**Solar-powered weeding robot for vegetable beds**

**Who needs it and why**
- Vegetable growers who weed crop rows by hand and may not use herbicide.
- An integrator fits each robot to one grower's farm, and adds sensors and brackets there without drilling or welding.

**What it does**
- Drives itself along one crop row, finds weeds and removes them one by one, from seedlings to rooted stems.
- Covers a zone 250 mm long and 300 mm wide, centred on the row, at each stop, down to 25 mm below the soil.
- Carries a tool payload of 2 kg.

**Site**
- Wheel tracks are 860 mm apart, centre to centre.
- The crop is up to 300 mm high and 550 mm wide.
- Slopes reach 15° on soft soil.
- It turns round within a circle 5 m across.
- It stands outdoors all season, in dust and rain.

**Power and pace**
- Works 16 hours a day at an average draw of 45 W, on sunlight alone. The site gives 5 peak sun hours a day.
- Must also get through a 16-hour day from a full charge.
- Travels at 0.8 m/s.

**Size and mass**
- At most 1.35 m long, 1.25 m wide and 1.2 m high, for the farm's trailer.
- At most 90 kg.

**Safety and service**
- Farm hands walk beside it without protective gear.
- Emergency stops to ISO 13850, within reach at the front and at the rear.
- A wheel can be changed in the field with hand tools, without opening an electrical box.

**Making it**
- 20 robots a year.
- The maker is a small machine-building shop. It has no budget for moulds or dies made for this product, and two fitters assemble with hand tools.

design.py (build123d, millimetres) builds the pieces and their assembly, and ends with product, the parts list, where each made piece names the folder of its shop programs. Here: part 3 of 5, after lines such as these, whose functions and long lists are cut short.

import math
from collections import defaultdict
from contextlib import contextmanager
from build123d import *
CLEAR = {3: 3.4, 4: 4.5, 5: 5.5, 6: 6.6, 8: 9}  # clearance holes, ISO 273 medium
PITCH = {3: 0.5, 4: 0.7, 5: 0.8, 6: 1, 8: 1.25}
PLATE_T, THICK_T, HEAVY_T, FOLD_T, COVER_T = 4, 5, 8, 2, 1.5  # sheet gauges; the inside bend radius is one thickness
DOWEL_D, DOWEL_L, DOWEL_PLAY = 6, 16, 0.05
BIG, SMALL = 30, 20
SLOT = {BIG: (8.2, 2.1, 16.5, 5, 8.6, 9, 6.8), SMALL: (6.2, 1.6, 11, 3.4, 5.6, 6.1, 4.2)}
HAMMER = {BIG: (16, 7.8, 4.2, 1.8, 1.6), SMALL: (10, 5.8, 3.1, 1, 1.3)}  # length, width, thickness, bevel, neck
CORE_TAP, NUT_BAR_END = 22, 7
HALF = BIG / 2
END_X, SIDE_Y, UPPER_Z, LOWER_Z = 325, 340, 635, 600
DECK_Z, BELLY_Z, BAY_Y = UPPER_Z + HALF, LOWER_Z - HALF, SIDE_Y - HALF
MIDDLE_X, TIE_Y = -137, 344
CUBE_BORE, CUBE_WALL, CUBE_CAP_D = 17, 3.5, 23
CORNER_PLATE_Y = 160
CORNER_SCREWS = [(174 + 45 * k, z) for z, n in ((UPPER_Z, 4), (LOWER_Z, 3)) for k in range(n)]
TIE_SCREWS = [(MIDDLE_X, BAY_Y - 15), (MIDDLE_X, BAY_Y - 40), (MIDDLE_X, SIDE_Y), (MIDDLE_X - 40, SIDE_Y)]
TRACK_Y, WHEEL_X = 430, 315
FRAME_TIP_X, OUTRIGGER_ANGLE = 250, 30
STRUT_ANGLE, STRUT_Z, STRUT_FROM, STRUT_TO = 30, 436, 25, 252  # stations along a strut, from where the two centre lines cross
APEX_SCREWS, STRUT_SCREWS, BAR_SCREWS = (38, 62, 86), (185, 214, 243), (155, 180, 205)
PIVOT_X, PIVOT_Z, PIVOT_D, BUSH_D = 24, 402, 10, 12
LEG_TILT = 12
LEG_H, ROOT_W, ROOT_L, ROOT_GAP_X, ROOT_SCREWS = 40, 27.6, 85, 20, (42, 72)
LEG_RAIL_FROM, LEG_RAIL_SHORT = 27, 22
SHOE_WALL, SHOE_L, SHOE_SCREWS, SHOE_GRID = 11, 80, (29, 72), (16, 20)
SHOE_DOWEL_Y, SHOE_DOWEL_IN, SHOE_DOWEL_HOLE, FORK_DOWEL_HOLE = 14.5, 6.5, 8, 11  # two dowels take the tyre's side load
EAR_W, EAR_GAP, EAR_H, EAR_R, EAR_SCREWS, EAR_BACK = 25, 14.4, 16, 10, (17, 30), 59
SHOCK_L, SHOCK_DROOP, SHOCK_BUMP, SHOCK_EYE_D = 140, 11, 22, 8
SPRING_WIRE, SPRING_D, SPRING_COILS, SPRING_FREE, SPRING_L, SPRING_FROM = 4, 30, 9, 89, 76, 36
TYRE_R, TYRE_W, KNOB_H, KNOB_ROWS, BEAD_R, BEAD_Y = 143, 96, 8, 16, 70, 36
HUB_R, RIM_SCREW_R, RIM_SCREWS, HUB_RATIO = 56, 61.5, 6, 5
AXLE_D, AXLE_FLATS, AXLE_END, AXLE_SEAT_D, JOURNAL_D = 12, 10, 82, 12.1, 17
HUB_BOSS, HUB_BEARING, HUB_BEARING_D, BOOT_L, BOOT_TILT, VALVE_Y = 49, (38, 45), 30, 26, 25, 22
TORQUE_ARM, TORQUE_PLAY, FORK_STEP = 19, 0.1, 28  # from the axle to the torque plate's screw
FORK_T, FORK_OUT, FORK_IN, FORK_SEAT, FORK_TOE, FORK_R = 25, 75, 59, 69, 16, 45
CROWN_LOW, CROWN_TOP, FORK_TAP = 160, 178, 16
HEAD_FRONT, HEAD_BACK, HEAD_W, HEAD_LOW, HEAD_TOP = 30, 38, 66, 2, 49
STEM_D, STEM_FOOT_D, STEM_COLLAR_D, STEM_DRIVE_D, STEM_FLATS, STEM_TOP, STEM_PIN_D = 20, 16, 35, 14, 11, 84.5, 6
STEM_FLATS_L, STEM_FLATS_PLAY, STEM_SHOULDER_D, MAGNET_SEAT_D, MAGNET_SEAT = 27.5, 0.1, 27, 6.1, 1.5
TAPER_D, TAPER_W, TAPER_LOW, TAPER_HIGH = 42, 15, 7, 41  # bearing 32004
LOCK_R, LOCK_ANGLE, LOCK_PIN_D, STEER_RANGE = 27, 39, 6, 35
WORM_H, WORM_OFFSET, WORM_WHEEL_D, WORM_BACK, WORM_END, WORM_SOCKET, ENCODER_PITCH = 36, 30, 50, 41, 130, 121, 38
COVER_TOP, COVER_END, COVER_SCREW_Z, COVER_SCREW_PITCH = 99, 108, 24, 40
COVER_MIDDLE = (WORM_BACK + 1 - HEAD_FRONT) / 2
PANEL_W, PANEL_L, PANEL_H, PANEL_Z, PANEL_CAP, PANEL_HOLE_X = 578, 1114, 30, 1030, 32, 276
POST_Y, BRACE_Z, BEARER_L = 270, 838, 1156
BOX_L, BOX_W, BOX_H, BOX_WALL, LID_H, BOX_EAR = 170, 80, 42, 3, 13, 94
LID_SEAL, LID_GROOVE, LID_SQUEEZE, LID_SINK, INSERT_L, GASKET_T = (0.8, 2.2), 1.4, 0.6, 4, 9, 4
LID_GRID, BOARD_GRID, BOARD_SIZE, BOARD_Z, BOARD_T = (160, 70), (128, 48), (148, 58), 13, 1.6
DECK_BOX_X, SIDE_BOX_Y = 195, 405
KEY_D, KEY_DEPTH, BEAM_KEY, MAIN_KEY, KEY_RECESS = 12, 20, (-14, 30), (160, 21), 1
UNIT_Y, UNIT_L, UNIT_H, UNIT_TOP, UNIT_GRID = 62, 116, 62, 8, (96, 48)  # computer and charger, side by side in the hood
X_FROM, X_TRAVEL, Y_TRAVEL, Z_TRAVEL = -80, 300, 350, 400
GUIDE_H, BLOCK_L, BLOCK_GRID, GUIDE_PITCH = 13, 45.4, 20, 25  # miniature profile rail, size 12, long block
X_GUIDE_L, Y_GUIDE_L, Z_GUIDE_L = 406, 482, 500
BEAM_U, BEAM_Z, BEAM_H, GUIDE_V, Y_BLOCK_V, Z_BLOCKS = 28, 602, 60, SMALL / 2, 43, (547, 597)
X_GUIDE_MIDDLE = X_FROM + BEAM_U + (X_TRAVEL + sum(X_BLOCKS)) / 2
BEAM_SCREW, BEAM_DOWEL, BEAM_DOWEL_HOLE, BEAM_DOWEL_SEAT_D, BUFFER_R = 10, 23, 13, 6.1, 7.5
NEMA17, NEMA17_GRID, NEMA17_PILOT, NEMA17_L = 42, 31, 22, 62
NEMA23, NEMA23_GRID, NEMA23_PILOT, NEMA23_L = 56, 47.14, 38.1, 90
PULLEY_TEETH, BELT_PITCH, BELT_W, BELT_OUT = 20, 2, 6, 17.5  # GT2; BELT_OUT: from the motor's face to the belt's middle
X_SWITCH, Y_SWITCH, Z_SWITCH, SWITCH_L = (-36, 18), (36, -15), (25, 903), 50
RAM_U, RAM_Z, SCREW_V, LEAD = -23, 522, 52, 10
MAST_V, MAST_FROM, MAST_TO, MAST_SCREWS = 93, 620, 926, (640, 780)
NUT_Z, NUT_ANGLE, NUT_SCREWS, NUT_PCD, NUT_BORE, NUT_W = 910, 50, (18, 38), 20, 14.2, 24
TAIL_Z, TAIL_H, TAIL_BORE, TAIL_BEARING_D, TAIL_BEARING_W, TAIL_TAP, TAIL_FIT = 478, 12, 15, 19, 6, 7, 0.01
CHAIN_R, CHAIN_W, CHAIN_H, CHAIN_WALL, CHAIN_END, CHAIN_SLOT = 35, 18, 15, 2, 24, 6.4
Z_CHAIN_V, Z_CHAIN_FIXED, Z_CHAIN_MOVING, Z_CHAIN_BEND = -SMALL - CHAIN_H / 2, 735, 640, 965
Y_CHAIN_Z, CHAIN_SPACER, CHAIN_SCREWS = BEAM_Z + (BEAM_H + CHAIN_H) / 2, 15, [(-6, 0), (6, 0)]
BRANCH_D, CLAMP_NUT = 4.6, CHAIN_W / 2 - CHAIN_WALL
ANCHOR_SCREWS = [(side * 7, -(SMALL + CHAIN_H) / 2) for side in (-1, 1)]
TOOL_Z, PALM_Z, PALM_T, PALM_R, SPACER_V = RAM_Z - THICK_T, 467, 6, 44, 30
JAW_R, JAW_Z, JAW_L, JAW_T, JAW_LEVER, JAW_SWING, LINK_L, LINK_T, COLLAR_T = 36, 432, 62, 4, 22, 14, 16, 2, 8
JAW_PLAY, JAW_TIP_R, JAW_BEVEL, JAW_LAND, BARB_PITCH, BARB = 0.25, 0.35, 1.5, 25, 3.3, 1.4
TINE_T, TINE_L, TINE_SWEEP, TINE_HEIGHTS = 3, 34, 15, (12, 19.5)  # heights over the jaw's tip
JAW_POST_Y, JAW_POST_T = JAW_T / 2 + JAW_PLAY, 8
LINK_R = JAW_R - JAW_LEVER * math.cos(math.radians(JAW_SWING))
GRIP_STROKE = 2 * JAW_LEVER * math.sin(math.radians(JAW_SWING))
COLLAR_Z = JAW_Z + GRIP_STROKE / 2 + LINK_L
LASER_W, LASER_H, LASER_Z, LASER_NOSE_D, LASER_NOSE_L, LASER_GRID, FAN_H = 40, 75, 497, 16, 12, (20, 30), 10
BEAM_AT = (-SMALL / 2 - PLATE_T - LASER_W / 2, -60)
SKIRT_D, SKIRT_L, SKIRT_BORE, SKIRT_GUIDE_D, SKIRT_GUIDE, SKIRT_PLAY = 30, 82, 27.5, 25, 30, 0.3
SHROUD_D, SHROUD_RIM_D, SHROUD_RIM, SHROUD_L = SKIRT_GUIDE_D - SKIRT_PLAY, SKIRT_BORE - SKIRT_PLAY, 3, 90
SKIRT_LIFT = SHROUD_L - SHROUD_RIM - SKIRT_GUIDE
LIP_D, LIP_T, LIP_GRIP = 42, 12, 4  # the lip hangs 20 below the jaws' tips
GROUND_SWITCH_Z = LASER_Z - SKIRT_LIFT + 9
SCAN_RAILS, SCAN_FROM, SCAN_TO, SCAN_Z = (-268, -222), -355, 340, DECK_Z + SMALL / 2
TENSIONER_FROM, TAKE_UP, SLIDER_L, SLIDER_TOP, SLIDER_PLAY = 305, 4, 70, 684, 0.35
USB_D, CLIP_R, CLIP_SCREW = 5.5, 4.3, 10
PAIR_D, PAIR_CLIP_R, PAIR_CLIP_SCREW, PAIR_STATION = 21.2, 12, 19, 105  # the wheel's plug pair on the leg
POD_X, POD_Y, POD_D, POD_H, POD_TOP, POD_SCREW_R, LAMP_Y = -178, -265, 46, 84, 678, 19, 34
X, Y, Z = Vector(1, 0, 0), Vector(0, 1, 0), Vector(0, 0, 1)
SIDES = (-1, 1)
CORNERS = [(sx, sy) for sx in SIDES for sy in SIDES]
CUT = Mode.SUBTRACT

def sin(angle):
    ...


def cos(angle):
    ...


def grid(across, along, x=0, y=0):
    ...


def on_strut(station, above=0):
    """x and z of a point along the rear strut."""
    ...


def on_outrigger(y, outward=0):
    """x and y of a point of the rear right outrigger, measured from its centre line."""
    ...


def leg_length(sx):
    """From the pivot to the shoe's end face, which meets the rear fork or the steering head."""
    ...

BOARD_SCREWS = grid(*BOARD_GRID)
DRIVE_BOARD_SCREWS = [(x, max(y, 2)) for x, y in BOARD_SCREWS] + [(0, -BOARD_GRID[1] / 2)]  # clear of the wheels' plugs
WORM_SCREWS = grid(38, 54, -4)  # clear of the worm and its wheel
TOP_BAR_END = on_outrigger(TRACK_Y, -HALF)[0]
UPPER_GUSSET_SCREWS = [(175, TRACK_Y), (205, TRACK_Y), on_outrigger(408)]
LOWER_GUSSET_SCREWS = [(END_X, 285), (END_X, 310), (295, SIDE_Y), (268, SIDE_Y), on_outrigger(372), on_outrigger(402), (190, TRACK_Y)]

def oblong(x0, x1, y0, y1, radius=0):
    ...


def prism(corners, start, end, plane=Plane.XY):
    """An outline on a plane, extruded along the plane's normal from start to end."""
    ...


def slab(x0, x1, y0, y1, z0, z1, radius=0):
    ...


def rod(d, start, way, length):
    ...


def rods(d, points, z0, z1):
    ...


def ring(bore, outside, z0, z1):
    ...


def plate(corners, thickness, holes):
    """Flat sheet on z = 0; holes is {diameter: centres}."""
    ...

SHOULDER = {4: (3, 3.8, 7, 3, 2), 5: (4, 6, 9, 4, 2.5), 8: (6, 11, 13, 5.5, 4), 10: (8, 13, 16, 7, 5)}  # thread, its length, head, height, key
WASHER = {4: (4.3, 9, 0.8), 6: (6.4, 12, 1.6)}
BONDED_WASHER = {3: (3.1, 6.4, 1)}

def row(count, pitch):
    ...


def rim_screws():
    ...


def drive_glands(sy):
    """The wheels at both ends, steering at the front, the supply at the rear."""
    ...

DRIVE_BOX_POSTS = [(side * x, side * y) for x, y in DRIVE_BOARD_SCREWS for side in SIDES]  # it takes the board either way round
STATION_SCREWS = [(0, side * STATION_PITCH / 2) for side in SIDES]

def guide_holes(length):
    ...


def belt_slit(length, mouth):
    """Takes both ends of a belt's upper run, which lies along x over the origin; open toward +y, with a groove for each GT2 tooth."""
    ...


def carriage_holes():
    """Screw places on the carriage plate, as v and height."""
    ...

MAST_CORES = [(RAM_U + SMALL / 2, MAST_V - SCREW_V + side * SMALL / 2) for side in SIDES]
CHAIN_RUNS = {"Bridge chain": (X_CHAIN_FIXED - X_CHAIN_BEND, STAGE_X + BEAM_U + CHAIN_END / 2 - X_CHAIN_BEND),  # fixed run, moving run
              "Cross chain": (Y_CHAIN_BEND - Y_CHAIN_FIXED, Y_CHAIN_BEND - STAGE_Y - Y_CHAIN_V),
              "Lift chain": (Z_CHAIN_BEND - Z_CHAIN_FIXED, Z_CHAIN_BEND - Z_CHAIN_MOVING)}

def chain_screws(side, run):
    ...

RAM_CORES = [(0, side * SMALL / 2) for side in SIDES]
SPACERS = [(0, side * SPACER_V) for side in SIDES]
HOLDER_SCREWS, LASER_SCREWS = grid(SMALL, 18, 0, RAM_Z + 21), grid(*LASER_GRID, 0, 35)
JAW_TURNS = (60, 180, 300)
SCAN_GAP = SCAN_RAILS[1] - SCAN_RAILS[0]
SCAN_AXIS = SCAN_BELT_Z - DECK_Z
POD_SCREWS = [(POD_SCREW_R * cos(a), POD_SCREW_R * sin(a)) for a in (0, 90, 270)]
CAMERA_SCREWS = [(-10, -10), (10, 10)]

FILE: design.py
def make_camera_slider():
    """Slides dry on both rails, a tongue in each outer slot; x = 0 is the middle of the belt's rail."""
    h, w, top, pod = SMALL / 2 + SLIDER_PLAY, SLIDER_L / 2, SLIDER_TOP - DECK_Z, POD_X - SCAN_RAILS[1]
    seat, tongue = POD_TOP - DECK_Z, SLOT[SMALL][0] / 2 - SLIDER_PLAY
    with BuildPart() as slider:
        add([slab(-SCAN_GAP - h - 4, h + 4, -w, w, 5, 25), slab(-8, h + 4, -24, 24, 25, top)])
        add(slab(-SCAN_GAP - h, h, -w, w, 5, SMALL + 0.1), mode=CUT)
        add([slab(x - 1.5, x + 1.5, -w, w, SMALL / 2 - tongue, SMALL / 2 + tongue) for x in (h - 1.5, 1.5 - SCAN_GAP - h)])
        add(prism([(h, -24), (pod + 24, -24, 23), (pod + 24, 24, 23), (h, 24)], seat, top))
        add(Pos(0, 0, SCAN_AXIS) * Rot(0, 0, 90) * belt_slit(48, 8), mode=CUT)
        add(rods(16, [(pod, 0)], seat, top) + rods(7, [(pod + x, y) for x, y in CAMERA_SCREWS], seat, top), mode=CUT)
        with Locations(*[(pod + x, y, top) for x, y in POD_SCREWS]):
            CounterBoreHole(CLEAR[3] / 2, 3.1, 3)
    return slider.part


def make_camera_pod():
    """The green hood over the weed camera and its lamp, open below; its top is z = 0."""
    with BuildPart() as pod:
        add([ring(0, POD_D, -POD_H, 0), slab(-14, 14, 0, LAMP_Y + 14, -POD_H, 28 - POD_H, 13)])
        add([slab(-15, 15, -15, 15, -POD_H, -3, 2), slab(-11.5, 11.5, 0, LAMP_Y + 11.5, -POD_H, 25 - POD_H, 11)], mode=CUT)
        add(rods(16, [(0, 0)], -3, 0) + rods(CLEAR[3], CAMERA_SCREWS, -3, 0) + rods(2.3, POD_SCREWS, -9, 0), mode=CUT)
    return pod.part


def loop_clip(bore, radius, d, reach):
    """What it holds runs along y; its screw stands reach along x."""
    with BuildPart(mode=Mode.PRIVATE) as clip:
        add([plate(oblong(0, reach + d, -d, d), 2, {CLEAR[d]: [(reach, 0)]}), rod(2 * radius, (0, -d, radius), Y, 2 * d)])
        add(rod(bore, (0, -d, radius), Y, 2 * d), mode=CUT)
    return clip.part


def make_cable_clip():
    """For the weed camera's cable"""
    return loop_clip(USB_D, CLIP_R, 5, CLIP_SCREW)


def make_plug_clip():
    """For a wheel's plug pair"""
    return loop_clip(PAIR_D, PAIR_CLIP_R, 6, PAIR_CLIP_SCREW)


def make_weed_camera():
    """Looks down from z = 0, its lamp beside the lens"""
    with BuildPart() as camera:
        add([slab(-14.5, 14.5, -14.5, 14.5, -40, 0, 2), ring(0, 27, -78, -40), slab(-4, 4, 0, LAMP_Y, -66, -62), rod(21, (0, LAMP_Y, -78), Z, 18)])
        add(rods(3, CAMERA_SCREWS, -7, 0), mode=CUT)
    return camera.part


# ---------------------------------------------------------------- list of pieces

PIECES = {}


def made(material, finish, *names):
    for name in names:
        PIECES[name] = {"folder": name.lower().replace(" ", "_"), "material": material, "finish": finish}


def bought(name, sold_as, material, finish, grams, *threads, **more):
    PIECES[name] = {"bought": sold_as, "material": material, "finish": finish, "grams": grams, **({"threads": list(threads)} if threads else {}), **more}
    return name


def standard(name, code):
    PIECES[name] = {"bought": code, "material": "stainless steel 304", "finish": "stainless steel"}
    return name


def thread(d, start, end, male=False, pitch=None):
    return {"male": male, "d": d, "pitch": pitch or PITCH[d], "from": list(start), "to": list(end)}


def tapped(d, points, z0, z1):
    return [thread(d, (x, y, z0), (x, y, z1)) for x, y in points]


def axial(d, z0, z1, male=False, pitch=None):
    return thread(d, (0, 0, z0), (0, 0, z1), male, pitch)


def button(d, length):
    return standard(f"Button screw M{d}x{length}", f"ISO7380 M{d}x{length} with nylon patch")


def cap(d, length):
    return standard(f"Cap screw M{d}x{length}", f"ISO4762 M{d}x{length} with nylon patch")


def countersunk(d, length):
    return standard(f"Countersunk screw M{d}x{length}", f"ISO10642 M{d}x{length} with thread lock")


def tapping(length=9.5):
    return standard(f"Tapping screw {length}", f"TAPPING 2.9x{length}")


def washer(d):
    return standard(f"Washer M{d}", f"ISO7089 M{d}")


def bonded_washer(d):
    bore, outside, thickness = BONDED_WASHER[d]
    return bought(f"Bonded washer M{d}", f"bonded washer {bore} x {outside}, stainless with a vulcanised rubber lip", "stainless steel 304", "stainless steel", round(0.0045 * outside**2 * thickness, 2))


def lock_nut(d):
    return standard(f"Lock nut M{d}", f"ISO7040 M{d}")


def shoulder(d, length):
    size, tail = SHOULDER[d][:2]
    return bought(f"Shoulder screw {d}x{length}", f"shoulder screw {d} x {length}, M{size}, hardened stainless, thread lock", "stainless steel 420", "stainless steel",
                  round(0.0062 * d * d * (length + 2.4 * d), 1), axial(size, -length, -length - tail, True))


def hammer_nut(size, d):
    return bought(f"Hammer nut {size} M{d}", f"hammer nut for profile {size}, slot {int(SLOT[size][0])}, M{d}, steel", "mild steel", "zinc steel",
                  3.2 if size == BIG else 1, axial(d, HAMMER[size][4], -HAMMER[size][2]))


def nut_bar(size, d, count, pitch):
    grams = round(((count - 1) * pitch + 2 * NUT_BAR_END) * (0.55 if size == BIG else 0.28))
    return bought(f"Nut bar {size} M{d} {count}x{pitch}", f"long slot nut for profile {size}, slot {int(SLOT[size][0])}, {count} x M{d} at {pitch} pitch, steel", "mild steel", "zinc steel",
                  grams, *tapped(d, row(count, pitch), HAMMER[size][4], -HAMMER[size][2]))


def energy_chain(name, first, second):
    length = round(first + second + math.pi * CHAIN_R)
    bought(name, f"energy chain 11 x 14, bend radius {CHAIN_R}, {length} long, with end links", "PA6", "black plastic", round(0.13 * length), flexible=True)


made("aluminium 6063-T6", "anodised aluminium", "Cross rail", "Side rail", "Outrigger", "Top bar", "Strut", "Front leg rail", "Rear leg rail",
     "Post", "Brace", "Bearer", "Mast", "Ram", "Traverse rail", "Nut bracket", "Box hanger")
made("aluminium 5052-H32", "aluminium", "Corner plate", "Tie plate", "Upper gusset A", "Upper gusset B", "End plate", "Apex plate", "Steering cover",
     "Stop bracket", "Bridge motor plate", "Bridge idler plate", "Cross motor plate", "Cross idler plate", "Bridge end plate", "Motor shelf", "Chain tray", "Chain anchor",
     "Chain shim", "Tool plate", "Beam holder", "Front bracket")
made("aluminium 5052-H32", "black anodised", "Carriage plate", "Post foot")
made("aluminium 5052-H32", "#d9dbd8 paint", "Hood")
made("aluminium 6061-T6", "aluminium", "Leg root", "Leg shoe", "Shock bracket", "Rear fork", "Steering head", "Tail block", "Gripper body",
     "Gripper spacer", "Idler spacer", "Inner end plate", "Front fork")
made("structural steel S355", "zinc steel", "Lower gusset")
made("aluminium 6061-T6", "black anodised", "Beam shroud", "Bridge beam")
made("stainless steel 304", "stainless steel", "Gripper collar", "Gripper link", "Beam skirt")
made("stainless steel 420", "stainless steel", "Steering stem", "Jaw", "Jaw tine", "Torque plate")
made("spring steel", "black paint", "Shock spring")
made("PA12", "#17864e plastic", "Camera pod")
made("PA12", "black plastic", "Battery case", "Battery tray", "Bridge belt clamp", "Bridge chain arm", "Cross belt clamp", "Chain spacer", "Chain clamp",
     "Belt tensioner", "Traverse motor block", "Camera slider")
made("foam", "black rubber", "Skirt lip")
made("foam", "light grey rubber", "Battery seal")  # soft closed-cell EPDM
made("FR4", "green", "Power board", "Tool board", "Drive board")

standard("Set screw", "ISO4026 M3x4 with thread lock")
standard("Nut", "ISO4032 M3")
standard("Axle nut", "ISO4035 M12x1.25 with thread lock")
standard("Stem pin", "ISO2338 6x24")
standard("Dowel pin", "ISO2338 6x16")
standard("Switch nut", "ISO4035 M8x1")
bought("Lock pin", "hardened stainless dowel pin 6 x 16", "stainless steel 420", "ground steel", 3.5)
bought("Encoder magnet", "encoder magnet 6 x 3, magnetised across its diameter", "neodymium", "nickel", 0.6)
bought("Tail bearing inner", "BEARING 626", "bearing steel", "ground steel", 2)
bought("Tail bearing outer", "BEARING 626", "bearing steel", "ground steel", 6)
bought("Cube connector", "three-way cube connector for profile 30", "aluminium", "aluminium", 36)
bought("Cube cap", "cover cap for cube connector 30", "PA6", "#d5d7d6 plastic", 1.4)
bought("Gusset bracket", "die-cast corner bracket 28 x 28 x 20 for profile 20", "aluminium", "aluminium", 12)
bought("Star knob", "star knob 32, M6 x 15 stud with nylon locking patch, DIN 6336", "PA6", "black plastic", 14, axial(6, 0, -15, True))
bought("Cable clip", "nylon loop clip for a 5.5 mm cable, M5 screw", "PA6", "black plastic", 0.5)
bought("Plug clip", "stainless loop clip 21 mm, M6 screw", "stainless steel 304", "stainless steel", 12)
bought("Pivot bush", "flanged plain bush 10 x 12 x 12, bronze with PTFE lining", "bronze", "bronze", 4.5)
for d in (5, 6, 8, 10):
    bought(f"Cable gland {d}", f"compact dome cable gland M16 x 1.5 with sealing insert to {d} mm, nylon, IP68", "PA6", "#e6e8e8 plastic", 7, axial(16, 0, -8, True, 1.5))
bought("Gland nut", "lock nut M16 x 1.5 for cable gland, nylon", "PA6", "#e6e8e8 plastic", 1, axial(16, 0, 4, False, 1.5))
for d in (5, 6):
    bought(f"Buffer M{d}", f"rubber buffer 15 x 10, stud M{d}", "rubber", "black rubber", 5, axial(d, 0, -d, True))

for name, posts in (("Power", BOARD_SCREWS), ("Tool", BOARD_SCREWS), ("Drive", DRIVE_BOX_POSTS)):
    bought(f"{name} box", f"moulded flanged enclosure 170 x 80 x 55, IP66, brass inserts, drilled by its supplier for the {name.lower()} board's glands", "PC", "#e6e8e8 plastic", 125,
           *tapped(3, grid(*LID_GRID), BOX_H, BOX_H - INSERT_L), *tapped(3, posts, BOARD_Z, BOARD_Z - INSERT_L))
LID = "clear lid with foamed-in gasket for enclosure 170 x 80 x 55, IP66"
bought("Box lid", LID, "PC", "clear", 65)
bought("Box gasket", LID, "foam", "light grey rubber", 1)
bought("Key switch", "key switch M12, off and on, 30 V 1 A, with leads and sealed bezel, IP65", "zinc", "black paint", 14, axial(KEY_D, 0, -9, True, 0.75))
bought("Key nut", "panel nut M12 x 0.75", "brass", "nickel", 1.5, axial(KEY_D, 0, 3, False, 0.75))

SHOCK = "coil-over damper 140 mm, 33 stroke, 8 mm eyes"
bought("Shock body", SHOCK, "aluminium", "black anodised", 75)
bought("Shock rod", SHOCK, "steel", "black steel", 60)
bought("Shock collar", SHOCK, "aluminium", "#c01824 paint", 18)
bought("Shock seat", SHOCK, "aluminium", "#c01824 paint", 17)
bought("Shock bumper", SHOCK, "rubber", "black rubber", 1)

TAPER = "taper roller bearing 32004, 20 x 42 x 15"
bought("Stem bearing cone", TAPER, "bearing steel", "ground steel", 65)
bought("Stem bearing cup", TAPER, "bearing steel", "ground steel", 34)
bought("Stem seal", "shaft seal 35 x 42 x 4, NBR", "rubber NBR", "black rubber", 3)
bought("Stem nut", "self-locking slotted bearing nut M20 x 1", "steel", "zinc steel", 19, axial(20, 0, 6, False, 1))
WORM = ("worm gear motor 24 V 40 W, 5 rpm, 20 N m, IP65, suppressed: planetary stage to 200 rpm and 1.1 N m, self-locking worm stage 40:1 on 30 mm centres, "
        "hollow shaft 14 with flats, connection cap with M8 inlet and M5 encoder socket")
bought("Steering gearbox", WORM, "aluminium", "aluminium", 360, *[thread(3, (0, y, z), (0, y, z - math.copysign(8, z))) for y, z in grid(ENCODER_PITCH, WORM_H)])
bought("Steering motor", WORM, "steel", "black paint", 430)
bought("Steering worm wheel", WORM, "bronze", "bronze", 250)
bought("Steering encoder", "absolute magnetic angle encoder 28 mm, 5 V, 12 bit, IP67", "PA6", "black plastic", 12)

HUB = "brushless hub motor 24 V 150 W with planetary gearbox 5:1, Hall sensor encoder, 4 N m spring brake and split rim"
bought("Hub shell", HUB, "aluminium", "black paint", 760, *tapped(5, rim_screws(), 0, -7))
bought("Hub cover", HUB, "aluminium", "black paint", 190)
bought("Hub axle", HUB, "steel", "zinc steel", 150, *[axial(AXLE_D, side * (FORK_IN + 2), side * AXLE_END, True, 1.25) for side in SIDES])
bought("Hub stator", HUB, "steel", "copper", 620)
bought("Hub rotor", HUB, "steel", "steel", 430)
bought("Hub planet carrier", HUB, "steel", "steel", 260)
bought("Hub ring gear", HUB, "steel", "blackened steel", 130)
bought("Hub brake", HUB, "steel", "zinc steel", 560)
bought("Hub bearing inner", HUB, "bearing steel", "ground steel", 6)
bought("Hub bearing outer", HUB, "bearing steel", "ground steel", 15)
bought("Hub seal", HUB, "rubber NBR", "black rubber", 3)
bought("Hub boot", HUB, "rubber", "black rubber", 6)
bought("Rim ring", "loose half of a split rim, 140 mm bead seat", "aluminium", "black paint", 190)
bought("Tyre", "knobby pneumatic tyre 286 x 96 with inner tube, 100 kg", "rubber NR", "black rubber", 1150)
bought("Tyre valve", "angled stem TR87 of the inner tube, with cap", "brass", "black paint", 9)

PANEL = "framed shingled solar panel 20 V 120 W, 1116 x 580 x 30"
bought("Panel frame", PANEL, "aluminium", "anodised aluminium", 1150, *tapped(5, grid(2 * PANEL_HOLE_X, 2 * POST_Y), 0, 12))
bought("Panel laminate", PANEL, "glass", "white paint", 5300)
bought("Panel seal", PANEL, "silicone rubber", "white rubber", 75)
bought("Cell strip", PANEL, "glass", "#1b2340 paint", 90)
bought("Panel corner cap", PANEL, "PA6", "black plastic", 6)
bought("Junction box", PANEL, "PA6", "black plastic", 90)

PACK = ("lithium-ion battery 7S8P, 25.2 V 40 Ah, with 60 A protection board, its switch input and thermistor, "
        "XT90 socket behind a 50 A fuse, and XT60 charge socket behind a 15 A fuse")
bought("Battery pack", PACK, "steel", "#2f5fa8 plastic", 4250)
bought("Battery management board", PACK, "aluminium", "#b02020 paint", 210)
bought("Battery socket", PACK, "PA6", "#e8a020 plastic", 12)
bought("Charge socket", PACK, "PA6", "#e8a020 plastic", 6)
UNIT_THREADS = tapped(4, grid(*UNIT_GRID), 0, 9)
bought("Computer", "embedded CPU and GPU computer 24 V 15 W with cellular modem, inertial unit and a 24 V powered USB port, IP65", "aluminium", "black anodised", 520, *UNIT_THREADS)
bought("Solar charger", "MPPT solar charger 75 V in, 29.4 V 10 A out, IP67", "aluminium", "anodised aluminium", 430, *UNIT_THREADS)
bought("Stop button", "one-piece emergency stop button M16, 30 mm head, 2 NC, with leads, IP65", "PA6", "#d01818 plastic", 22, axial(16, 0, -10, True, 1.5))
bought("Satellite antenna", "multi-band satellite receiver in its antenna, USB, 5 V 0.7 W, stud mount", "ASA", "black plastic", 45, axial(6, 0, -7, True))
bought("Row camera", "USB camera 1 W with self-powered two-port hub, 24 V in, 5 V 1.5 A a port, IP67", "aluminium", "black anodised", 80)
STATION = "control station 90 x 40 x 40: emergency stop button 2 NC, start button 1 NO, M12 socket, IP65"
bought("Control station", STATION, "PC", "#e8c018 plastic", 110, *tapped(5, STATION_SCREWS, 0, -INSERT_L))
bought("Station stop button", STATION, "PA6", "#d01818 plastic", 10)
bought("Start button", STATION, "PA6", "#17864e plastic", 3)
bought("Weed camera", "USB colour and infrared camera 29 x 29, 5 V 4 W, with lens and LED lamp", "aluminium", "black anodised", 130, *tapped(3, CAMERA_SCREWS, 0, -7))

GUIDE = "profile rail and carriage miniature 12, long, stainless, 3.72 kN, with end seals"
for name, length in (("Bridge", X_GUIDE_L), ("Cross", Y_GUIDE_L), ("Lift", Z_GUIDE_L)):
    bought(f"{name} guide rail", GUIDE, "stainless steel 420", "ground steel", round(0.65 * length))
bought("Guide block", GUIDE, "stainless steel 420", "ground steel", 54, *tapped(3, grid(BLOCK_GRID, BLOCK_GRID), GUIDE_H, GUIDE_H - 3.5))
STEPPER = "closed-loop NEMA stepper motor 17, 42 x 48, 0.55 N m, 24 V, with encoder and CAN driver, IP65"
NEMA17_THREADS = tapped(3, grid(NEMA17_GRID, NEMA17_GRID), 0, -5)
bought("Belt motor", STEPPER, "steel", "black paint", 420, *NEMA17_THREADS)
bought("Belt motor shaft", STEPPER, "stainless steel 303", "ground steel", 9)
bought("Pulley", "GT2 timing pulley with one set screw, 20 teeth, for a 6 mm belt and a 5 mm shaft", "aluminium", "aluminium", 6, thread(3, (2.5, 0, -8), (8, 0, -8)))
IDLER = "idler pulley GT2, 20 teeth, with ball bearings, bore 5"
bought("Idler", IDLER, "aluminium", "aluminium", 2)
bought("Idler bearing", IDLER, "bearing steel", "ground steel", 3)
for name, grams in (("Bridge", 9), ("Cross", 12), ("Camera", 16)):
    bought(f"{name} belt", f"timing belt GT2, 6 wide, steel cords, cut for the {name.lower()} axis", "rubber", "black rubber", grams, flexible=True)
bought("Home switch", "inductive home switch M8, 24 V, 4 mm range", "stainless steel 304", "stainless steel", 16, axial(8, 0, SWITCH_L - 4, True, 1))
LIFT = "closed-loop lead screw stepper motor NEMA 23, 1.2 N m, 24 V, Tr10 x 10 with nut, 0.5 N m brake, encoder and CAN driver, IP65"
bought("Lift motor", LIFT, "steel", "black paint", 520)
bought("Lift brake", LIFT, "steel", "zinc steel", 220)
bought("Lift encoder", LIFT, "PA6", "black plastic", 50)
bought("Lift screw", LIFT, "stainless steel 303", "stainless steel", 400)
bought("Lift nut", LIFT, "bronze", "bronze", 20)
for length in (6, 12):
    bought(f"Lift buffer {length}", f"rubber stop ring 11 x 22 x {length}", "rubber", "black rubber", length / 3)
ACTUATOR = "captive linear stepper actuator NEMA 17, 24 V, 400 N, 12 stroke, with encoder, rod wiper and CAN driver, IP65"
bought("Gripper actuator", ACTUATOR, "steel", "black paint", 310, *NEMA17_THREADS)
bought("Gripper rod", ACTUATOR, "stainless steel 303", "stainless steel", 18, axial(5, PALM_Z - COLLAR_Z - COLLAR_T / 2, PALM_Z - COLLAR_Z + 11, True))
bought("Beam head", "diode laser module 450 nm 10 W, 24 V 45 W, focus 125 mm, with sealed fan, window, constant-current driver, emission lamp, enable input and interlock socket, IP65",
       "aluminium", "anodised aluminium", 330, *[thread(4, (LASER_W / 2, y, z), (LASER_W / 2 - 8, y, z)) for y, z in LASER_SCREWS])
bought("Ground switch", "inductive switch M8, 24 V, 2 mm range on all metals, normally open, IP67", "stainless steel 304", "stainless steel", 16, axial(8, 0, SWITCH_L - 4, True, 1))
for name, runs in CHAIN_RUNS.items():
    energy_chain(name, *runs)


# ---------------------------------------------------------------- fitting: each copy's place, body and step in the order of assembly

PLACES, BODIES = defaultdict(list), {"frame": []}
ORDER, JOINS, JOINTS, LOOPS, STOPS, SPRINGS, COUPLES, DRIVES, WHEELS, SLINGS, HARNESSES = ([] for _ in range(11))
BENCH, WORKED_ON = [ORDER], ["frame"]
END_NAME, SIDE_NAME = {-1: "front", 1: "rear"}, {-1: "left", 1: "right"}


def at(origin, z=Z, x=None):
    z = Vector(z)
    return Plane(Vector(origin), x_dir=x or (Y if abs(z.X) > 0.9 else X), z_dir=z).location


def spot(place, *point):
    return (place * Pos(*point)).position


def aim(place, way):
    return spot(place, *way) - place.position


def xyz(vector):
    return [round(v, 4) + 0 for v in vector]


def laid(origin, u, v, normal, thickness):
    """A flat piece with its x along u and its y along v, from origin outward along normal; turned over if need be."""
    return at(Vector(origin) + normal * (thickness if u.cross(v).dot(normal) < 0 else 0), u.cross(v), u)


@contextmanager
def on(body):
    WORKED_ON.append(body)
    yield
    WORKED_ON.pop()


@contextmanager
def aside(name, way, travel=30):
    """Built on the bench, then brought in as one."""
    BENCH.append([])
    yield
    steps = BENCH.pop()
    BENCH[-1].append({"group": name, "steps": steps})
    bring(["@" + name], way, travel)

def copy(piece, place, body=None):
    PLACES[piece].append(place)
    name = f"{piece}-{len(PLACES[piece])}"
    BODIES.setdefault(body or WORKED_ON[-1], []).append(name)
    return name


def bring(names, way, travel=30, **more):
    """way: the side that they come from, or a list of moves from their place outward."""
    route = {"path": [xyz(move) for move in way]} if isinstance(way, list) else {"from": xyz(way), "travel": travel}
    BENCH[-1].append({"put": names, **route, **more})


def put(piece, place, way=None, travel=30, body=None, **more):
    """One copy in one step; it comes from its own +z unless a way is given."""
    name = copy(piece, place, body)
    bring([name], way or aim(place, Z), travel, **more)
    return name


def thread_in(piece, place):
    name = copy(piece, place)
    BENCH[-1].append({"put": [name], "in_place": "threaded"})
    return name


def screws(piece, seats, way, travel=25):
    bring([copy(piece, at(seat, way, Y if abs(way.Y) < 0.01 else Z)) for seat in seats], way, travel)


def slot_nuts(size, d, points, normal, along):
    """Each is dropped into the slot under a point of the profile's face and turned a quarter."""
    for point, way in zip(points, along if isinstance(along, list) else [along] * len(points)):
        put(hammer_nut(size, d), at(Vector(point) - normal * SLOT[size][1], normal, way), travel=8, turn={"at": xyz(point), "axis": xyz(normal), "angle": 90})


def slot_bar(size, d, points, normal, way, travel):
    """One long nut under a row of points, slid in from the profile's open end."""
    first, last = Vector(points[0]), Vector(points[-1])
    piece = nut_bar(size, d, len(points), round((last - first).length / (len(points) - 1)))
    put(piece, at((first + last) / 2 - normal * SLOT[size][1], normal, way), way, travel)


def slot_screws(size, d, points, normal, clamped, under=None, travel=None):
    """under: the kind of washer, on plastic."""
    if under:
        screws(under(d), [Vector(point) + normal * clamped for point in points], normal, 5)
        clamped += WASHER[d][2]
    length = max(n for n in (6, 8, 10, 12, 16) if n - clamped <= SLOT[size][5] - 0.9)
    screws(button(d, length), [Vector(point) + normal * clamped for point in points], normal, travel or length + 2)


def bolt_on(piece, place, points, normal, along, clamped, size=BIG, travel=10, under=None):
    d = 6 if size == BIG else 5
    slot_nuts(size, d, points, normal, along)
    name = put(piece, place, normal, travel)
    slot_screws(size, d, points, normal, clamped, under)
    return name


def join(first, second, how):
    JOINS.append([first, second, how])


def joint(name, kind, base, point, axis, span=None, **more):
    """The body that moves has the joint's name."""
    JOINTS.append({"name": name, "type": kind, "on": base, "moves": name, "at": xyz(point), "axis": xyz(axis), **({"range": span} if span else {}), **more})


def drive(name, fixed, moving, rated, peak, speed, brake=False):
    DRIVES.append({"joint": name, "by": [fixed, moving], "rated": rated, "peak": peak, "speed": speed, "brake": brake})


def stop(name, value, first, second):
    STOPS.append({"joint": name, "at": value, "between": [first, second]})


def pin(d, length, middle, way):
    """A shoulder screw through a clevis, with its lock nut."""
    put(shoulder(d, length), at(middle + way * length / 2, way), travel=length + 15)
    put(lock_nut(SHOULDER[d][0]), at(middle - way * length / 2, -way), travel=15)


def dowels(part, seats, way, proud):
    """Pressed into a face that looks along way, until they stand so far proud of it."""
    for seat in seats:
        join(put("Dowel pin", at(Vector(seat) + way * (proud - DOWEL_L), way), travel=DOWEL_L), part, "press")


def fit_key_switch(seat, way, wall, nut_way):
    put("Key nut", at(seat - way * wall, -way), [way * -3, nut_way])
    put("Key switch", at(seat, way), travel=KEY_DEPTH + 2)


def fit_glands(box, seats):
    for seat, way, bore in seats:
        put("Gland nut", box * at(Vector(seat) - way * BOX_WALL, -way), [aim(box, way) * -3, aim(box, Z) * BOX_H])
        put(f"Cable gland {bore}", box * at(seat, way), travel=12)


def fit_board(piece, box, holes):
    put(piece, box * Pos(0, 0, BOARD_Z), travel=BOX_H)
    screws(button(3, 8), [spot(box, x, y, BOARD_Z + BOARD_T) for x, y in holes], aim(box, Z))


def drive_box_place(sy):
    return at((0, sy * SIDE_BOX_Y, BELLY_Z - BOX_W / 2), Y * sy, -X * sy)


def deck_box_place(sy):
    return at((DECK_BOX_X, sy * SIDE_Y, DECK_Z), Z, X * sy)


def bridge_guide_place(sy):
    return at((X_GUIDE_MIDDLE, sy * BAY_Y, UPPER_Z), -Y * sy, X)


def guide_nuts(size, length, place, travel):
    slot_bar(size, 3, [spot(place, x, 0, 0) for x in guide_holes(length)], aim(place, Z), aim(place, X), travel)


def fit_end_rail(sx, level):
    """A cross rail with the corner plates' nuts."""
    put("Cross rail", at((sx * END_X, -BAY_Y, level), Y), Z)
    for sy in SIDES:
        slot_bar(BIG, 6, corner_row(sx, sy, level), X * sx, Y * sy, BAY_Y - CORNER_PLATE_Y)


def corner_row(sx, sy, level):
    return [(sx * (END_X + HALF), sy * y, z) for y, z in CORNER_SCREWS if z == level]


def fit_lower_frame():
    for sy in SIDES:
        put("Side rail", at((HALF - END_X, sy * SIDE_Y, LOWER_Z), X), Z)
        if sy < 0:
            put("Cross rail", at((MIDDLE_X, -BAY_Y, LOWER_Z), Y), Z)
    for sy in SIDES:
        bolt_on("Tie plate", laid((0, 0, BELLY_Z), X, Y * sy, -Z, PLATE_T), [(x, sy * y, BELLY_Z) for x, y in TIE_SCREWS], -Z, [Y, Y, X, X], PLATE_T)
    outward = {(sx, sy): Vector(-sx * sin(OUTRIGGER_ANGLE), sy * cos(OUTRIGGER_ANGLE)) for sx, sy in CORNERS}
    for (sx, sy), way in outward.items():
        x, y = on_outrigger(SIDE_Y + HALF)
        put("Outrigger", at((sx * x, sy * y, LOWER_Z), way, (sx * cos(OUTRIGGER_ANGLE), sy * sin(OUTRIGGER_ANGLE), 0)), Z)
    for sy in SIDES:
        put("Top bar", at((-TOP_BAR_END, sy * TRACK_Y, LOWER_Z), X, Y * sy), Z)
    for (sx, sy), way in outward.items():
        points = [(sx * x, sy * y, BELLY_Z) for x, y in LOWER_GUSSET_SCREWS]
        bolt_on("Lower gusset", laid((0, 0, BELLY_Z), X * sx, Y * sy, -Z, HEAVY_T), points[2:], -Z, [X, X, way, way, X], HEAVY_T)
        top = LOWER_Z + HALF
        bolt_on("Upper gusset B" if sx == sy else "Upper gusset A", at((0, 0, top + FOLD_T), -Z, -X * sy),
                [(sx * x, sy * y, top) for x, y in UPPER_GUSSET_SCREWS], Z, [X, X, way], FOLD_T, travel=35)
    for sx in SIDES:
        points = [(sx * x, sy * y, BELLY_Z) for x, y in LOWER_GUSSET_SCREWS[:2] for sy in SIDES]
        with aside(f"{END_NAME[sx]} lower rail", Z, 40):
            fit_end_rail(sx, LOWER_Z)
            slot_nuts(BIG, 6, points, -Z, Y)
        slot_screws(BIG, 6, points, -Z, HEAVY_T)


def fit_upper_frame():
    """The play in the cubes' holes sets the side rails to the bridge's width."""
    with aside("upper frame", Z, 60):
        for sx, sy in ((-1, -1), (1, -1), (1, 1), (-1, 1)):
            put("Cube connector", at((sx * END_X, sy * SIDE_Y, UPPER_Z), Z, X * sx if sx == sy else Y * sy))
            if sx == sy:
                with aside(f"{SIDE_NAME[sy]} upper rail", Z, 40):
                    put("Side rail", at((HALF - END_X, sy * SIDE_Y, UPPER_Z), X), Z)
                    guide_nuts(BIG, X_GUIDE_L, bridge_guide_place(sy), 2 * END_X)
            else:
                with aside(f"{END_NAME[sx]} upper rail", Z, 40):
                    fit_end_rail(sx, UPPER_Z)
        for k, cube in enumerate(PLACES["Cube connector"]):
            centre = cube.position
            for way in (aim(cube, X), aim(cube, Y)):
                put(button(8, 20), at(centre - way * (HALF - CUBE_WALL), way), travel=50)
            for way in (aim(cube, X), aim(cube, Y), Z):
                join(put("Cube cap", at(centre + way * HALF, way), travel=10), f"Cube connector-{k + 1}", "press")
        for sx, sy in CORNERS:
            put("Corner plate", laid((sx * (END_X + HALF), 0, 0), Y * sy, Z, X * sx, PLATE_T), X * sx, 10)
            slot_screws(BIG, 6, corner_row(sx, sy, UPPER_Z), X * sx, PLATE_T)


def fit_chassis():
    fit_lower_frame()
    fit_upper_frame()
    for sx, sy in CORNERS:
        slot_screws(BIG, 6, corner_row(sx, sy, LOWER_Z), X * sx, PLATE_T)


def strut_way(sx):
    return Vector(sx * cos(STRUT_ANGLE), 0, sin(STRUT_ANGLE))


def strut_point(sx, y, station, above=0):
    x, z = on_strut(station, above)
    return Vector(sx * x, y, z)


def fit_side_frame(sy):
    out, face, box = Y * sy, sy * (TRACK_Y + HALF), drive_box_place(sy)
    for x in (-BOX_EAR, BOX_EAR):
        bolt_on("Box hanger", at((x, sy * (SIDE_BOX_Y - THICK_T), BELLY_Z), -X * sy, out), [(x, sy * TRACK_Y, BELLY_Z)], -Z, X, THICK_T)
    put("Drive box", box, travel=50)
    for piece, z, way in ((washer(6), BOX_WALL, out), (button(6, 20), BOX_WALL + WASHER[6][2], out), (lock_nut(6), -THICK_T, -out)):
        screws(piece, [spot(box, x, y, z) for x, y in row(2, 2 * BOX_EAR)], way)
    fit_glands(box, drive_glands(sy))
    fit_board("Drive board", box * Rot(0, 0, 180 if sy > 0 else 0), DRIVE_BOARD_SCREWS)  # its steering socket looks forward on either side
    with aside(f"{SIDE_NAME[sy]} side frame", -Z, 80):
        for sx in SIDES:
            put("Strut", at(strut_point(sx, sy * TRACK_Y, STRUT_FROM), strut_way(sx), Y), -out)
            put("End plate", laid((0, face, 0), X * sx, Z, out, THICK_T), out)
            put("Inner end plate", laid((0, face - sy * BIG, 0), X * sx, Z, -out, HEAVY_T), -out)
            screws(button(6, 45), [strut_point(sx, face + sy * THICK_T, s) for s in STRUT_SCREWS], out, 47)
        for way in (out, -out):
            y = sy * TRACK_Y + way.Y * HALF
            rows = {sx: [strut_point(sx, y, s) for s in APEX_SCREWS] for sx in SIDES}
            for sx in SIDES:
                slot_bar(BIG, 6, rows[sx], way, -strut_way(sx), 130)
            put("Apex plate", laid((0, y, 0), X, Z, way, THICK_T), way, 10)
            slot_screws(BIG, 6, rows[-1] + rows[1], way, THICK_T)
    screws(button(6, 45), [(sx * x, face + sy * THICK_T, LOWER_Z) for sx in SIDES for x in BAR_SCREWS], out, 47)


def leg_place(sx, sy):
    return at((sx * PIVOT_X, sy * TRACK_Y, PIVOT_Z), (sx * sin(LEG_TILT), 0, cos(LEG_TILT)), (sx * cos(LEG_TILT), 0, -sin(LEG_TILT)))


def fit_shock_bracket(place):
    bolt_on("Shock bracket", place, [spot(place, x, 0, 0) for x in EAR_SCREWS], aim(place, Z), aim(place, X), THICK_T)


def fit_steering(sy, leg, head, crown):
    name = f"{SIDE_NAME[sy]} steering"
    lower, upper = crown * Pos(0, 0, TAPER_LOW), crown * at((0, 0, TAPER_HIGH), -Z)
    join(put("Stem bearing cup", lower, -Z), head, "press")
    join(put("Stem bearing cup", upper, Z), head, "press")
    cone = put("Stem bearing cone", lower, -Z, body=name)
    join(put("Stem seal", crown * Pos(0, 0, HEAD_LOW + 0.5), -Z), head, "press")
    with on(name):
        with aside(f"{SIDE_NAME[sy]} front fork", -Z, 100):
            yoke = put("Front fork", crown * Pos(0, 0, -CROWN_TOP))
            stem = put("Steering stem", crown)
            lug = put("Lock pin", crown * Pos(0, LOCK_R, -10))
            cross = put("Stem pin", crown * at((-12, 0, (CROWN_LOW - CROWN_TOP) / 2), X))
        for pressed in (stem, lug, cross):
            join(pressed, yoke, "press")
        join(cone, stem, "press")
        put("Stem bearing cone", upper, Z, 70)
        put("Stem nut", crown * Pos(0, 0, TAPER_HIGH), Z, 50)
        join(put("Encoder magnet", crown * Pos(0, 0, STEM_TOP - MAGNET_SEAT)), stem, "glue")
    middle = crown * Pos(0, 0, HEAD_TOP + WORM_H / 2)
    box = middle * Rot(180 if sy > 0 else 0, 0, 0)
    unit = [copy("Steering gearbox", box), copy("Steering motor", box), copy("Steering worm wheel", middle, name)]
    bring(unit, Z, 50)
    screws(cap(5, 45), [spot(middle, x, y, WORM_H / 2) for x, y in WORM_SCREWS], Z, 50)
    put("Steering encoder", middle * Pos(0, 0, WORM_H / 2))
    screws(cap(3, 8), [spot(middle, 0, side * ENCODER_PITCH / 2, WORM_H / 2 + 2) for side in SIDES], Z)
    put("Steering cover", at(spot(crown, COVER_MIDDLE, 0, COVER_TOP), -Z, X * sy), Z, 90)
    screws(button(4, 8), [spot(crown, COVER_MIDDLE + side * COVER_SCREW_PITCH / 2, sy * (HEAD_W / 2 + COVER_T), COVER_SCREW_Z) for side in SIDES], Y * sy)
    joint(name, "hinge", leg, crown.position, Z, [-STEER_RANGE, STEER_RANGE])
    drive(name, unit[0], unit[2], 20, 35, 30)  # the worm locks itself
    return name


def fit_wheel(sx, sy, carrier):
    name = f"{END_NAME[sx]} {SIDE_NAME[sy]} wheel"
    rotor, hub = f"{name} rotor", at((sx * WHEEL_X, sy * TRACK_Y, TYRE_R), Y, X)
    ends = [hub, hub * Rot(180, 0, 0)]
    with aside(name, -Z, 60), on(name):
        fixed = [copy(piece, hub, carrier) for piece in ("Hub stator", "Hub axle", "Hub planet carrier", "Hub brake")] + [copy("Hub bearing inner", end, carrier) for end in ends]
        fixed.append(copy("Hub boot", hub * Rot(0, 0, -sx * BOOT_TILT), carrier))
        turning = [copy(piece, hub) for piece in ("Hub shell", "Hub ring gear", "Hub cover")] + [copy(piece, end) for piece in ("Hub bearing outer", "Hub seal") for end in ends]
        drum = copy("Hub rotor", hub, rotor)
        bring(fixed + turning + [drum], Z)
        tyre = put("Tyre", hub, travel=140)
        join(tyre, turning[0], "press")  # its stretched bead and the air's pressure grip the rim
        WHEELS.append([name, tyre])
        with aside(f"{name} rim", Y, 90):
            rim = put("Rim ring", hub)
            join(put("Tyre valve", hub, -Z, 8), rim, "press")  # it comes with the inner tube
        screws(cap(5, 10), [spot(hub, x, y, 4) for x, y in rim_screws()], Y, 60)
    with on(carrier):
        for side in SIDES:
            seat = at(hub.position + Y * side * FORK_SEAT, Y * side, -X * side)
            put("Torque plate", seat)
            put(button(5, 14), seat * Pos(0, TORQUE_ARM, THICK_T))
            put("Axle nut", seat * Pos(0, 0, THICK_T))
    for body in (name, rotor):
        joint(body, "hinge", carrier, hub.position, -Y)
    COUPLES.append({"follows": rotor, "drive": name, "ratio": -HUB_RATIO, "between": [drum, turning[1]], "unit": True})
    drive(name, fixed[0], drum, 15, 30, 360, True)


def fit_leg(sx, sy):
    corner = f"{END_NAME[sx]} {SIDE_NAME[sy]}"
    name, leg, length, out = f"{corner} leg", leg_place(sx, sy), leg_length(sx), Y * sy
    along, up, pivot = aim(leg, X), aim(leg, Z), leg.position
    shoe = at(spot(leg, length, 0, 0), Z, X * sx)

    # The upper shock bracket is set along the strut's slot where the shock has its fitted length.
    low = spot(leg, length - EAR_BACK, 0, HALF + EAR_H)
    reach = low - strut_point(sx, low.Y, 0, -HALF - EAR_H)
    station = reach.dot(strut_way(sx)) + math.sqrt(SHOCK_L**2 - reach.cross(strut_way(sx)).length ** 2)
    high = strut_point(sx, low.Y, station, -HALF - EAR_H)
    base = strut_point(sx, low.Y, station, -HALF)
    fit_shock_bracket(at(base, high - base, -strut_way(sx)))

    def spread(shock):
        a, b = (low - pivot).length, (high - pivot).length
        return math.degrees(math.acos((a * a + b * b - shock * shock) / (2 * a * b)))

    droop, bump = (round(spread(SHOCK_L) - spread(SHOCK_L + change), 2) for change in (SHOCK_DROOP, -SHOCK_BUMP))
    joint(name, "hinge", "frame", pivot, -Y * sx, [droop, bump])
    cheeks = {side: [spot(leg, length - s, 0, 0) + Y * side * HALF for s in SHOE_SCREWS] for side in SIDES}
    tongues = {side: [spot(leg, s, 0, side * HALF) for s in ROOT_SCREWS] for side in SIDES}
    with on(name), aside(name, along, 120):
        crown = Pos(sx * WHEEL_X, sy * TRACK_Y, TYRE_R + CROWN_TOP)
        end = put("Rear fork", crown * Pos(0, 0, -CROWN_TOP)) if sx > 0 else put("Steering head", crown)
        dowels(end, [spot(shoe, 0, side * SHOE_DOWEL_Y, 0) for side in SIDES], -X * sx, SHOE_DOWEL_IN)
        put("Leg shoe", shoe, -X * sx)
        screws(cap(6, 25 if sx > 0 else 20), [spot(shoe, -SHOE_WALL, y, z) for y, z in grid(*SHOE_GRID)], -X * sx, 90)
        with aside(f"{corner} leg rail", -along, 70):
            put("Rear leg rail" if sx > 0 else "Front leg rail", at(spot(leg, LEG_RAIL_FROM, 0, 0), along, Y))
            for side in SIDES:
                slot_bar(BIG, 6, cheeks[side], Y * side, along, 70)
                slot_bar(BIG, 6, tongues[side], up * side, -along, 70)
        root = put("Leg root", leg, -along, 70)
        for side in SIDES:
            slot_screws(BIG, 6, cheeks[side], Y * side, THICK_T)
            slot_screws(BIG, 6, tongues[side], up * side, THICK_T)
            join(put("Pivot bush", at(pivot + Y * side * ROOT_W / 2, Y * side), travel=15), root, "press")
        fit_shock_bracket(leg * Pos(length - EAR_BACK, 0, HALF))
        seat = spot(leg, PAIR_STATION, 0, 0) - Y * HALF
        bolt_on("Plug clip", at(seat - up * PAIR_CLIP_SCREW, -Y, up), [seat], -Y, along, 2)
        carrier = name if sx > 0 else fit_steering(sy, name, end, crown)
    pin(PIVOT_D, BIG + 2 * THICK_T, pivot, out)

    tube, plunger, shock = f"{corner} shock", f"{corner} shock rod", at(high, low - high, (low - high).cross(Y))
    with aside(tube, [X * sx * 26, out * 60]):
        parts = [copy("Shock body", shock, tube), copy("Shock rod", shock, plunger), copy("Shock collar", shock, tube), copy("Shock bumper", shock, plunger)]
        bring(parts, Z)
        spring = put("Shock spring", shock * Pos(0, 0, SPRING_FROM), travel=120)
        put("Shock seat", shock, aim(shock, X), body=plunger)
    pin(SHOCK_EYE_D, EAR_W, high, out)
    with on(name):
        pin(SHOCK_EYE_D, EAR_W, low, out)
    joint(tube, "hinge", "frame", high, Y)
    joint(plunger, "slide", tube, low, aim(shock, Z), [-SHOCK_BUMP, SHOCK_DROOP])
    LOOPS.append({"between": [plunger, name], "at": xyz(low), "axis": xyz(Y)})
    SPRINGS.append({"copy": spring, "from": [tube, xyz(spot(shock, 0, 0, SPRING_FROM))], "to": [plunger, xyz(spot(shock, 0, 0, SPRING_FROM + SPRING_L))]})
    stop(name, droop, parts[1], parts[0])
    stop(name, bump, parts[3], parts[0])
    fit_wheel(sx, sy, carrier)


def fit_guide(piece, length, place, screw, blocks, slider):
    """A rail, screwed at every hole; its blocks, which belong to the other body, are then run on from one end."""
    put(piece, place)
    screws(cap(3, screw), [spot(place, x, 0, 3.5) for x in guide_holes(length)], aim(place, Z))
    return [put("Guide block", place * Pos(b, 0, 0), [aim(place, -X) * (b + (length + BLOCK_L) / 2 + 1), aim(place, Z) * 15], body=slider) for b in blocks[::-1]][::-1]


def buffer_seats(length, place):
    return [spot(place, side * (length / 2 + BUFFER_R), 0, 0) for side in SIDES]


def fit_buffers(d, length, place):
    return [put(f"Buffer M{d}", at(seat, aim(place, Z)), travel=10) for seat in buffer_seats(length, place)]


def fit_belt_motor(name, face):
    """The motor behind its plate, with its pulley."""
    base, way = WORKED_ON[-1], aim(face, Z)
    case, shaft = copy("Belt motor", face), copy("Belt motor shaft", face, name)
    bring([case, shaft], -way, 26)
    screws(cap(3, 8), [spot(face, x, y, PLATE_T) for x, y in grid(NEMA17_GRID, NEMA17_GRID)], way, 10)
    pulley = put("Pulley", face * Pos(0, 0, BELT_OUT), travel=20, body=name)
    put("Set screw", face * at((6, 0, BELT_OUT - 8), X), travel=8, body=name)
    joint(name, "hinge", base, face.position, way)
    return case, shaft, pulley


def fit_idler(name, place, way):
    wheel = copy("Idler", place, name)
    bring([copy("Idler bearing", place), wheel], way)
    joint(name, "hinge", WORKED_ON[-1], place.position, aim(place, Z))
    return wheel


def fit_idler_on_plate(name, face):
    put("Idler spacer", face * Pos(0, 0, PLATE_T))
    wheel = fit_idler(name, face * Pos(0, 0, BELT_OUT), aim(face, Z))
    put(button(5, 30), face * Pos(0, 0, BELT_OUT + 5), travel=32)
    put(lock_nut(5), face * at((0, 0, 0), -Z), travel=10)
    return wheel


def couple_belt(axis, name, pulley, idler, loop, clamp, turn):
    COUPLES.append({"follows": f"{name} motor", "drive": axis, "ratio": turn * 360 / (PULLEY_TEETH * BELT_PITCH), "between": [pulley, clamp], "belt": loop})
    COUPLES.append({"follows": f"{name} idler", "drive": f"{name} motor", "between": [idler, pulley], "belt": loop})


def fit_home_switch(back, way, reach, piece="Home switch"):
    """Screwed through a plate from its back, the sensing face reach beyond it: set to 1 mm from its target, and locked."""
    put(piece, at(back + way * reach, -way), travel=reach + 2)
    put("Switch nut", at(back, -way), travel=SWITCH_L - reach + 2)


def fit_on_beam(piece, place, holes):
    put(piece, place)
    screws(button(5, 12), [spot(place, x, y, PLATE_T) for x, y in holes], aim(place, Z))


def fit_gripper(tool):
    """Body, actuator, collar, links and jaws, about the ram's axis."""
    with aside("gripper", -Z, 60):
        palm = tool * Pos(0, 0, PALM_Z)
        put("Gripper body", palm)
        actuator, push_rod = copy("Gripper actuator", palm * Rot(180, 0, 0)), copy("Gripper rod", palm * Rot(180, 0, 0), "grip")
        bring([actuator, push_rod], Z, 40)
        screws(cap(3, 10), [spot(palm, x, y, -PALM_T) for x, y in grid(NEMA17_GRID, NEMA17_GRID)], -Z)
        put("Gripper collar", tool * Pos(0, 0, COLLAR_Z - COLLAR_T / 2), -Z, body="grip")
        put(lock_nut(5), tool * at((0, 0, COLLAR_Z - COLLAR_T / 2), -Z), body="grip")
        joint("grip", "slide", "lift", palm.position, -Z, [0, round(GRIP_STROKE, 1)])
        drive("grip", actuator, push_rod, 350, 400, 28)  # the screw locks itself
        for k, turn in enumerate(JAW_TURNS, 1):
            arm, jaw, link = tool * Rot(0, 0, turn), f"jaw {k}", f"jaw link {k}"
            side = aim(arm, -Y)
            with on(jaw), aside(jaw, aim(arm, X), 50):
                blade = put("Jaw", arm * at((JAW_R, JAW_T / 2, JAW_Z), -Y, X))
                for hand, height in zip(SIDES, TINE_HEIGHTS):  # TIG welded, then hardened with the jaw
                    join(put("Jaw tine", arm * at((0, 0, JAW_Z - JAW_L + height - hand * TINE_T / 2), Z * hand), -side * hand, 10), blade, "weld")
            put(shoulder(5, JAW_T + 2 * JAW_PLAY), arm * at((JAW_R, -JAW_POST_Y, JAW_Z), -Y), travel=12)
            put("Gripper link", arm * at((LINK_R, -JAW_POST_Y, COLLAR_Z - LINK_L), -Y, X), travel=8, body=link)
            for body, z in (("grip", COLLAR_Z), (jaw, COLLAR_Z - LINK_L)):
                put(shoulder(4, LINK_T + 2 * JAW_PLAY), arm * at((LINK_R, -JAW_POST_Y - LINK_T - JAW_PLAY, z), -Y), travel=8, body=body)
            joint(jaw, "hinge", "lift", spot(arm, JAW_R, 0, JAW_Z), side, [0, 2 * JAW_SWING])
            joint(link, "hinge", "grip", spot(arm, LINK_R, 0, COLLAR_Z), side)
            LOOPS.append({"between": [link, jaw], "at": xyz(spot(arm, LINK_R, 0, COLLAR_Z - LINK_L)), "axis": xyz(side)})
        bring([copy("Gripper spacer", palm * Pos(x, y)) for x, y in SPACERS], Z)


def fit_ram(stage):
    tool, middle = stage * Pos(RAM_U, 0, 0), RAM_Z + Z_GUIDE_L / 2
    guide, anchor = stage * at((-GUIDE_H, GUIDE_V, middle), X, Z), tool * at((-SMALL / 2, Z_CHAIN_V, Z_CHAIN_MOVING + CHAIN_END / 2), -X, -Z)
    with on("lift"), aside("ram", -X, 60):
        put("Ram", tool * at((0, 0, RAM_Z), Z, Y))
        guide_nuts(SMALL, Z_GUIDE_L, guide, Z_GUIDE_L)
        fit_guide("Lift guide rail", Z_GUIDE_L, guide, 8, [z - middle for z in Z_BLOCKS], "cross")
        bolt_on("Nut bracket", tool * at((0, SMALL, NUT_Z), -X, Y), [spot(tool, 0, SMALL, NUT_Z - s) for s in NUT_SCREWS], Y, Z, THICK_T, SMALL)
        bolt_on("Chain anchor", anchor, [spot(anchor, x, y, 0) for x, y in ANCHOR_SCREWS], -X, Z, PLATE_T, SMALL)
        put("Tool plate", tool * Pos(0, 0, TOOL_Z), -Z)
        screws(countersunk(5, 20), [spot(tool, x, y, TOOL_Z) for x, y in RAM_CORES], -Z)
        fit_gripper(tool)
        screws(cap(5, 60), [spot(tool, x, y, RAM_Z) for x, y in SPACERS], Z, 62)


def fit_beam_head(tool):
    """Holder, beam head, shroud, skirt and ground switch go on the ram as one."""
    head, seats = tool * Pos(*BEAM_AT, LASER_Z), [spot(tool, -SMALL / 2, v, z) for v, z in HOLDER_SCREWS]
    slot_nuts(SMALL, 5, seats, -X, Z)
    with aside("beam head", -X, 60):
        put("Beam holder", tool * laid((-SMALL / 2, 0, 0), Y, Z, -X, PLATE_T))
        laser = put("Beam head", head, -X)
        screws(cap(4, 10), [spot(head, LASER_W / 2 + PLATE_T, y, z) for y, z in LASER_SCREWS], X)
        with aside("beam shroud", -Z, 15):
            with on("skirt"):
                skirt = put("Beam skirt", head * Pos(0, 0, -SKIRT_LIFT))
                join(put("Skirt lip", head * Pos(0, 0, LIP_GRIP - SKIRT_LIFT - SKIRT_L - LIP_T), -Z), skirt, "glue")
            shroud = put("Beam shroud", head, -Z, SHROUD_L + SKIRT_L)
        put("Set screw", head * at((-LASER_NOSE_D / 2 - 4, 0, -LASER_NOSE_L / 2), -X), travel=8)
        fit_home_switch(spot(tool, -SMALL / 2, BEAM_AT[1], GROUND_SWITCH_Z), -X, PLATE_T + (LASER_W - SKIRT_D) / 2 - 1, "Ground switch")
    slot_screws(SMALL, 5, seats, -X, PLATE_T)
    joint("skirt", "slide", "lift", spot(head, 0, 0, -SKIRT_LIFT), Z, [0, SKIRT_LIFT], holds_by="load")
    stop("skirt", 0, skirt, shroud)
    stop("skirt", SKIRT_LIFT, skirt, laser)


def fit_carriage(stage):
    holes = carriage_holes()

    def through(key, u):
        return [spot(stage, u, v, z) for v, z in holes[key]]

    put("Carriage plate", stage * at((0, 0, 0), X, Y))
    with aside("mast", -X, 30):
        put("Mast", stage * at((-SMALL / 2, MAST_V, MAST_FROM), Z, Y))
        slot_nuts(SMALL, 5, through("mast", 0), X, Z)
    slot_screws(SMALL, 5, through("mast", 0), X, THICK_T)
    clamp = put("Cross belt clamp", stage, X)
    screws(tapping(13), through("clamp", 0), -X)
    axis = stage * Pos(RAM_U, SCREW_V, 0)
    tail = put("Tail block", axis * Pos(0, 0, TAIL_Z), -X)
    screws(cap(3, 10), through("tail", THICK_T), X)
    rings = [copy("Tail bearing outer", axis * Pos(0, 0, TAIL_Z + TAIL_H - TAIL_BEARING_W)), copy("Tail bearing inner", axis * Pos(0, 0, TAIL_Z + TAIL_H - TAIL_BEARING_W), "lift screw")]
    bring(rings, Z)
    join(rings[0], tail, "press")
    buffer = put("Lift buffer 6", axis * Pos(0, 0, TAIL_Z + TAIL_H))
    join(buffer, tail, "glue")
    fit_ram(stage)
    screws(cap(3, 8), through("lift blocks", THICK_T), X)
    with on("lift"):
        nut = put("Lift nut", axis * Pos(0, 0, NUT_Z))
        heads = [put(cap(3, 8), axis * Pos(0, side * NUT_PCD / 2, NUT_Z + 4)) for side in SIDES]
    shelf = axis * at((0, 0, MAST_TO + THICK_T), -Z, -X)
    put("Motor shelf", shelf, Z, 100)
    screws(countersunk(5, 20), [spot(shelf, x, y, 0) for x, y in MAST_CORES], Z)
    with aside("lift motor", Z, 460):
        motor, screw = copy("Lift motor", shelf), copy("Lift screw", shelf, "lift screw")
        bring([motor, screw, copy("Lift brake", shelf), copy("Lift encoder", shelf)], Z)
        upper = put("Lift buffer 12", shelf * Pos(0, 0, 1.6), travel=460)
    join(upper, motor, "glue")
    join(rings[1], screw, "press")
    for piece, height in ((washer(4), 5), (cap(4, 10), 5 + WASHER[4][2])):
        screws(piece, [spot(shelf, x, y, -height) for x, y in grid(NEMA23_GRID, NEMA23_GRID)], Z)
    fit_home_switch(spot(stage, THICK_T, *Z_SWITCH), -X, THICK_T + 10)  # sees the nut bracket
    joint("lift", "slide", "cross", spot(stage, -GUIDE_H, GUIDE_V, Z_BLOCKS[0]), -Z, [0, Z_TRAVEL])
    joint("lift screw", "hinge", "cross", shelf.position, Z)
    COUPLES.append({"follows": "lift screw", "drive": "lift", "ratio": 360 / LEAD, "between": [screw, nut], "unit": True})
    drive("lift", motor, screw, 150, 380, 150, True)
    stop("lift", 0, heads[0], upper)
    stop("lift", Z_TRAVEL, nut, buffer)
    return clamp


def fit_chain(piece, place, *ends):
    """An energy chain is fast to two bodies. Each end is its body, the cheek that is screwed down, the thickness under the screws' heads, and any pad."""
    name = thread_in(piece, place)
    for side, run, (body, cheek, clamped, *pads) in zip(SIDES, CHAIN_RUNS[piece], ends):
        link = place * at((CHAIN_END / 2 - run, side * CHAIN_R, 0), Z * cheek)
        with on(body):
            for pad in pads:
                put(pad, link * Pos(0, 0, CHAIN_W / 2), aim(place, -X))
            length, way = min(n for n in (10, 25) if n > clamped + 4), aim(place, Z * cheek)
            with aside(f"{piece.lower()} clamp on the {body}", aim(place, -X), CHAIN_END):
                put("Chain clamp", link)
                bring([copy("Nut", link * at((x, y, CLAMP_NUT), -Z)) for x, y in CHAIN_SCREWS], aim(link, Y))
            screws(button(3, length), [spot(place, x, y, cheek * (CHAIN_W / 2 + clamped)) for x, y in chain_screws(side, run)], way, length + 2)
    SLINGS.append([name, ends[0][0], ends[1][0]])
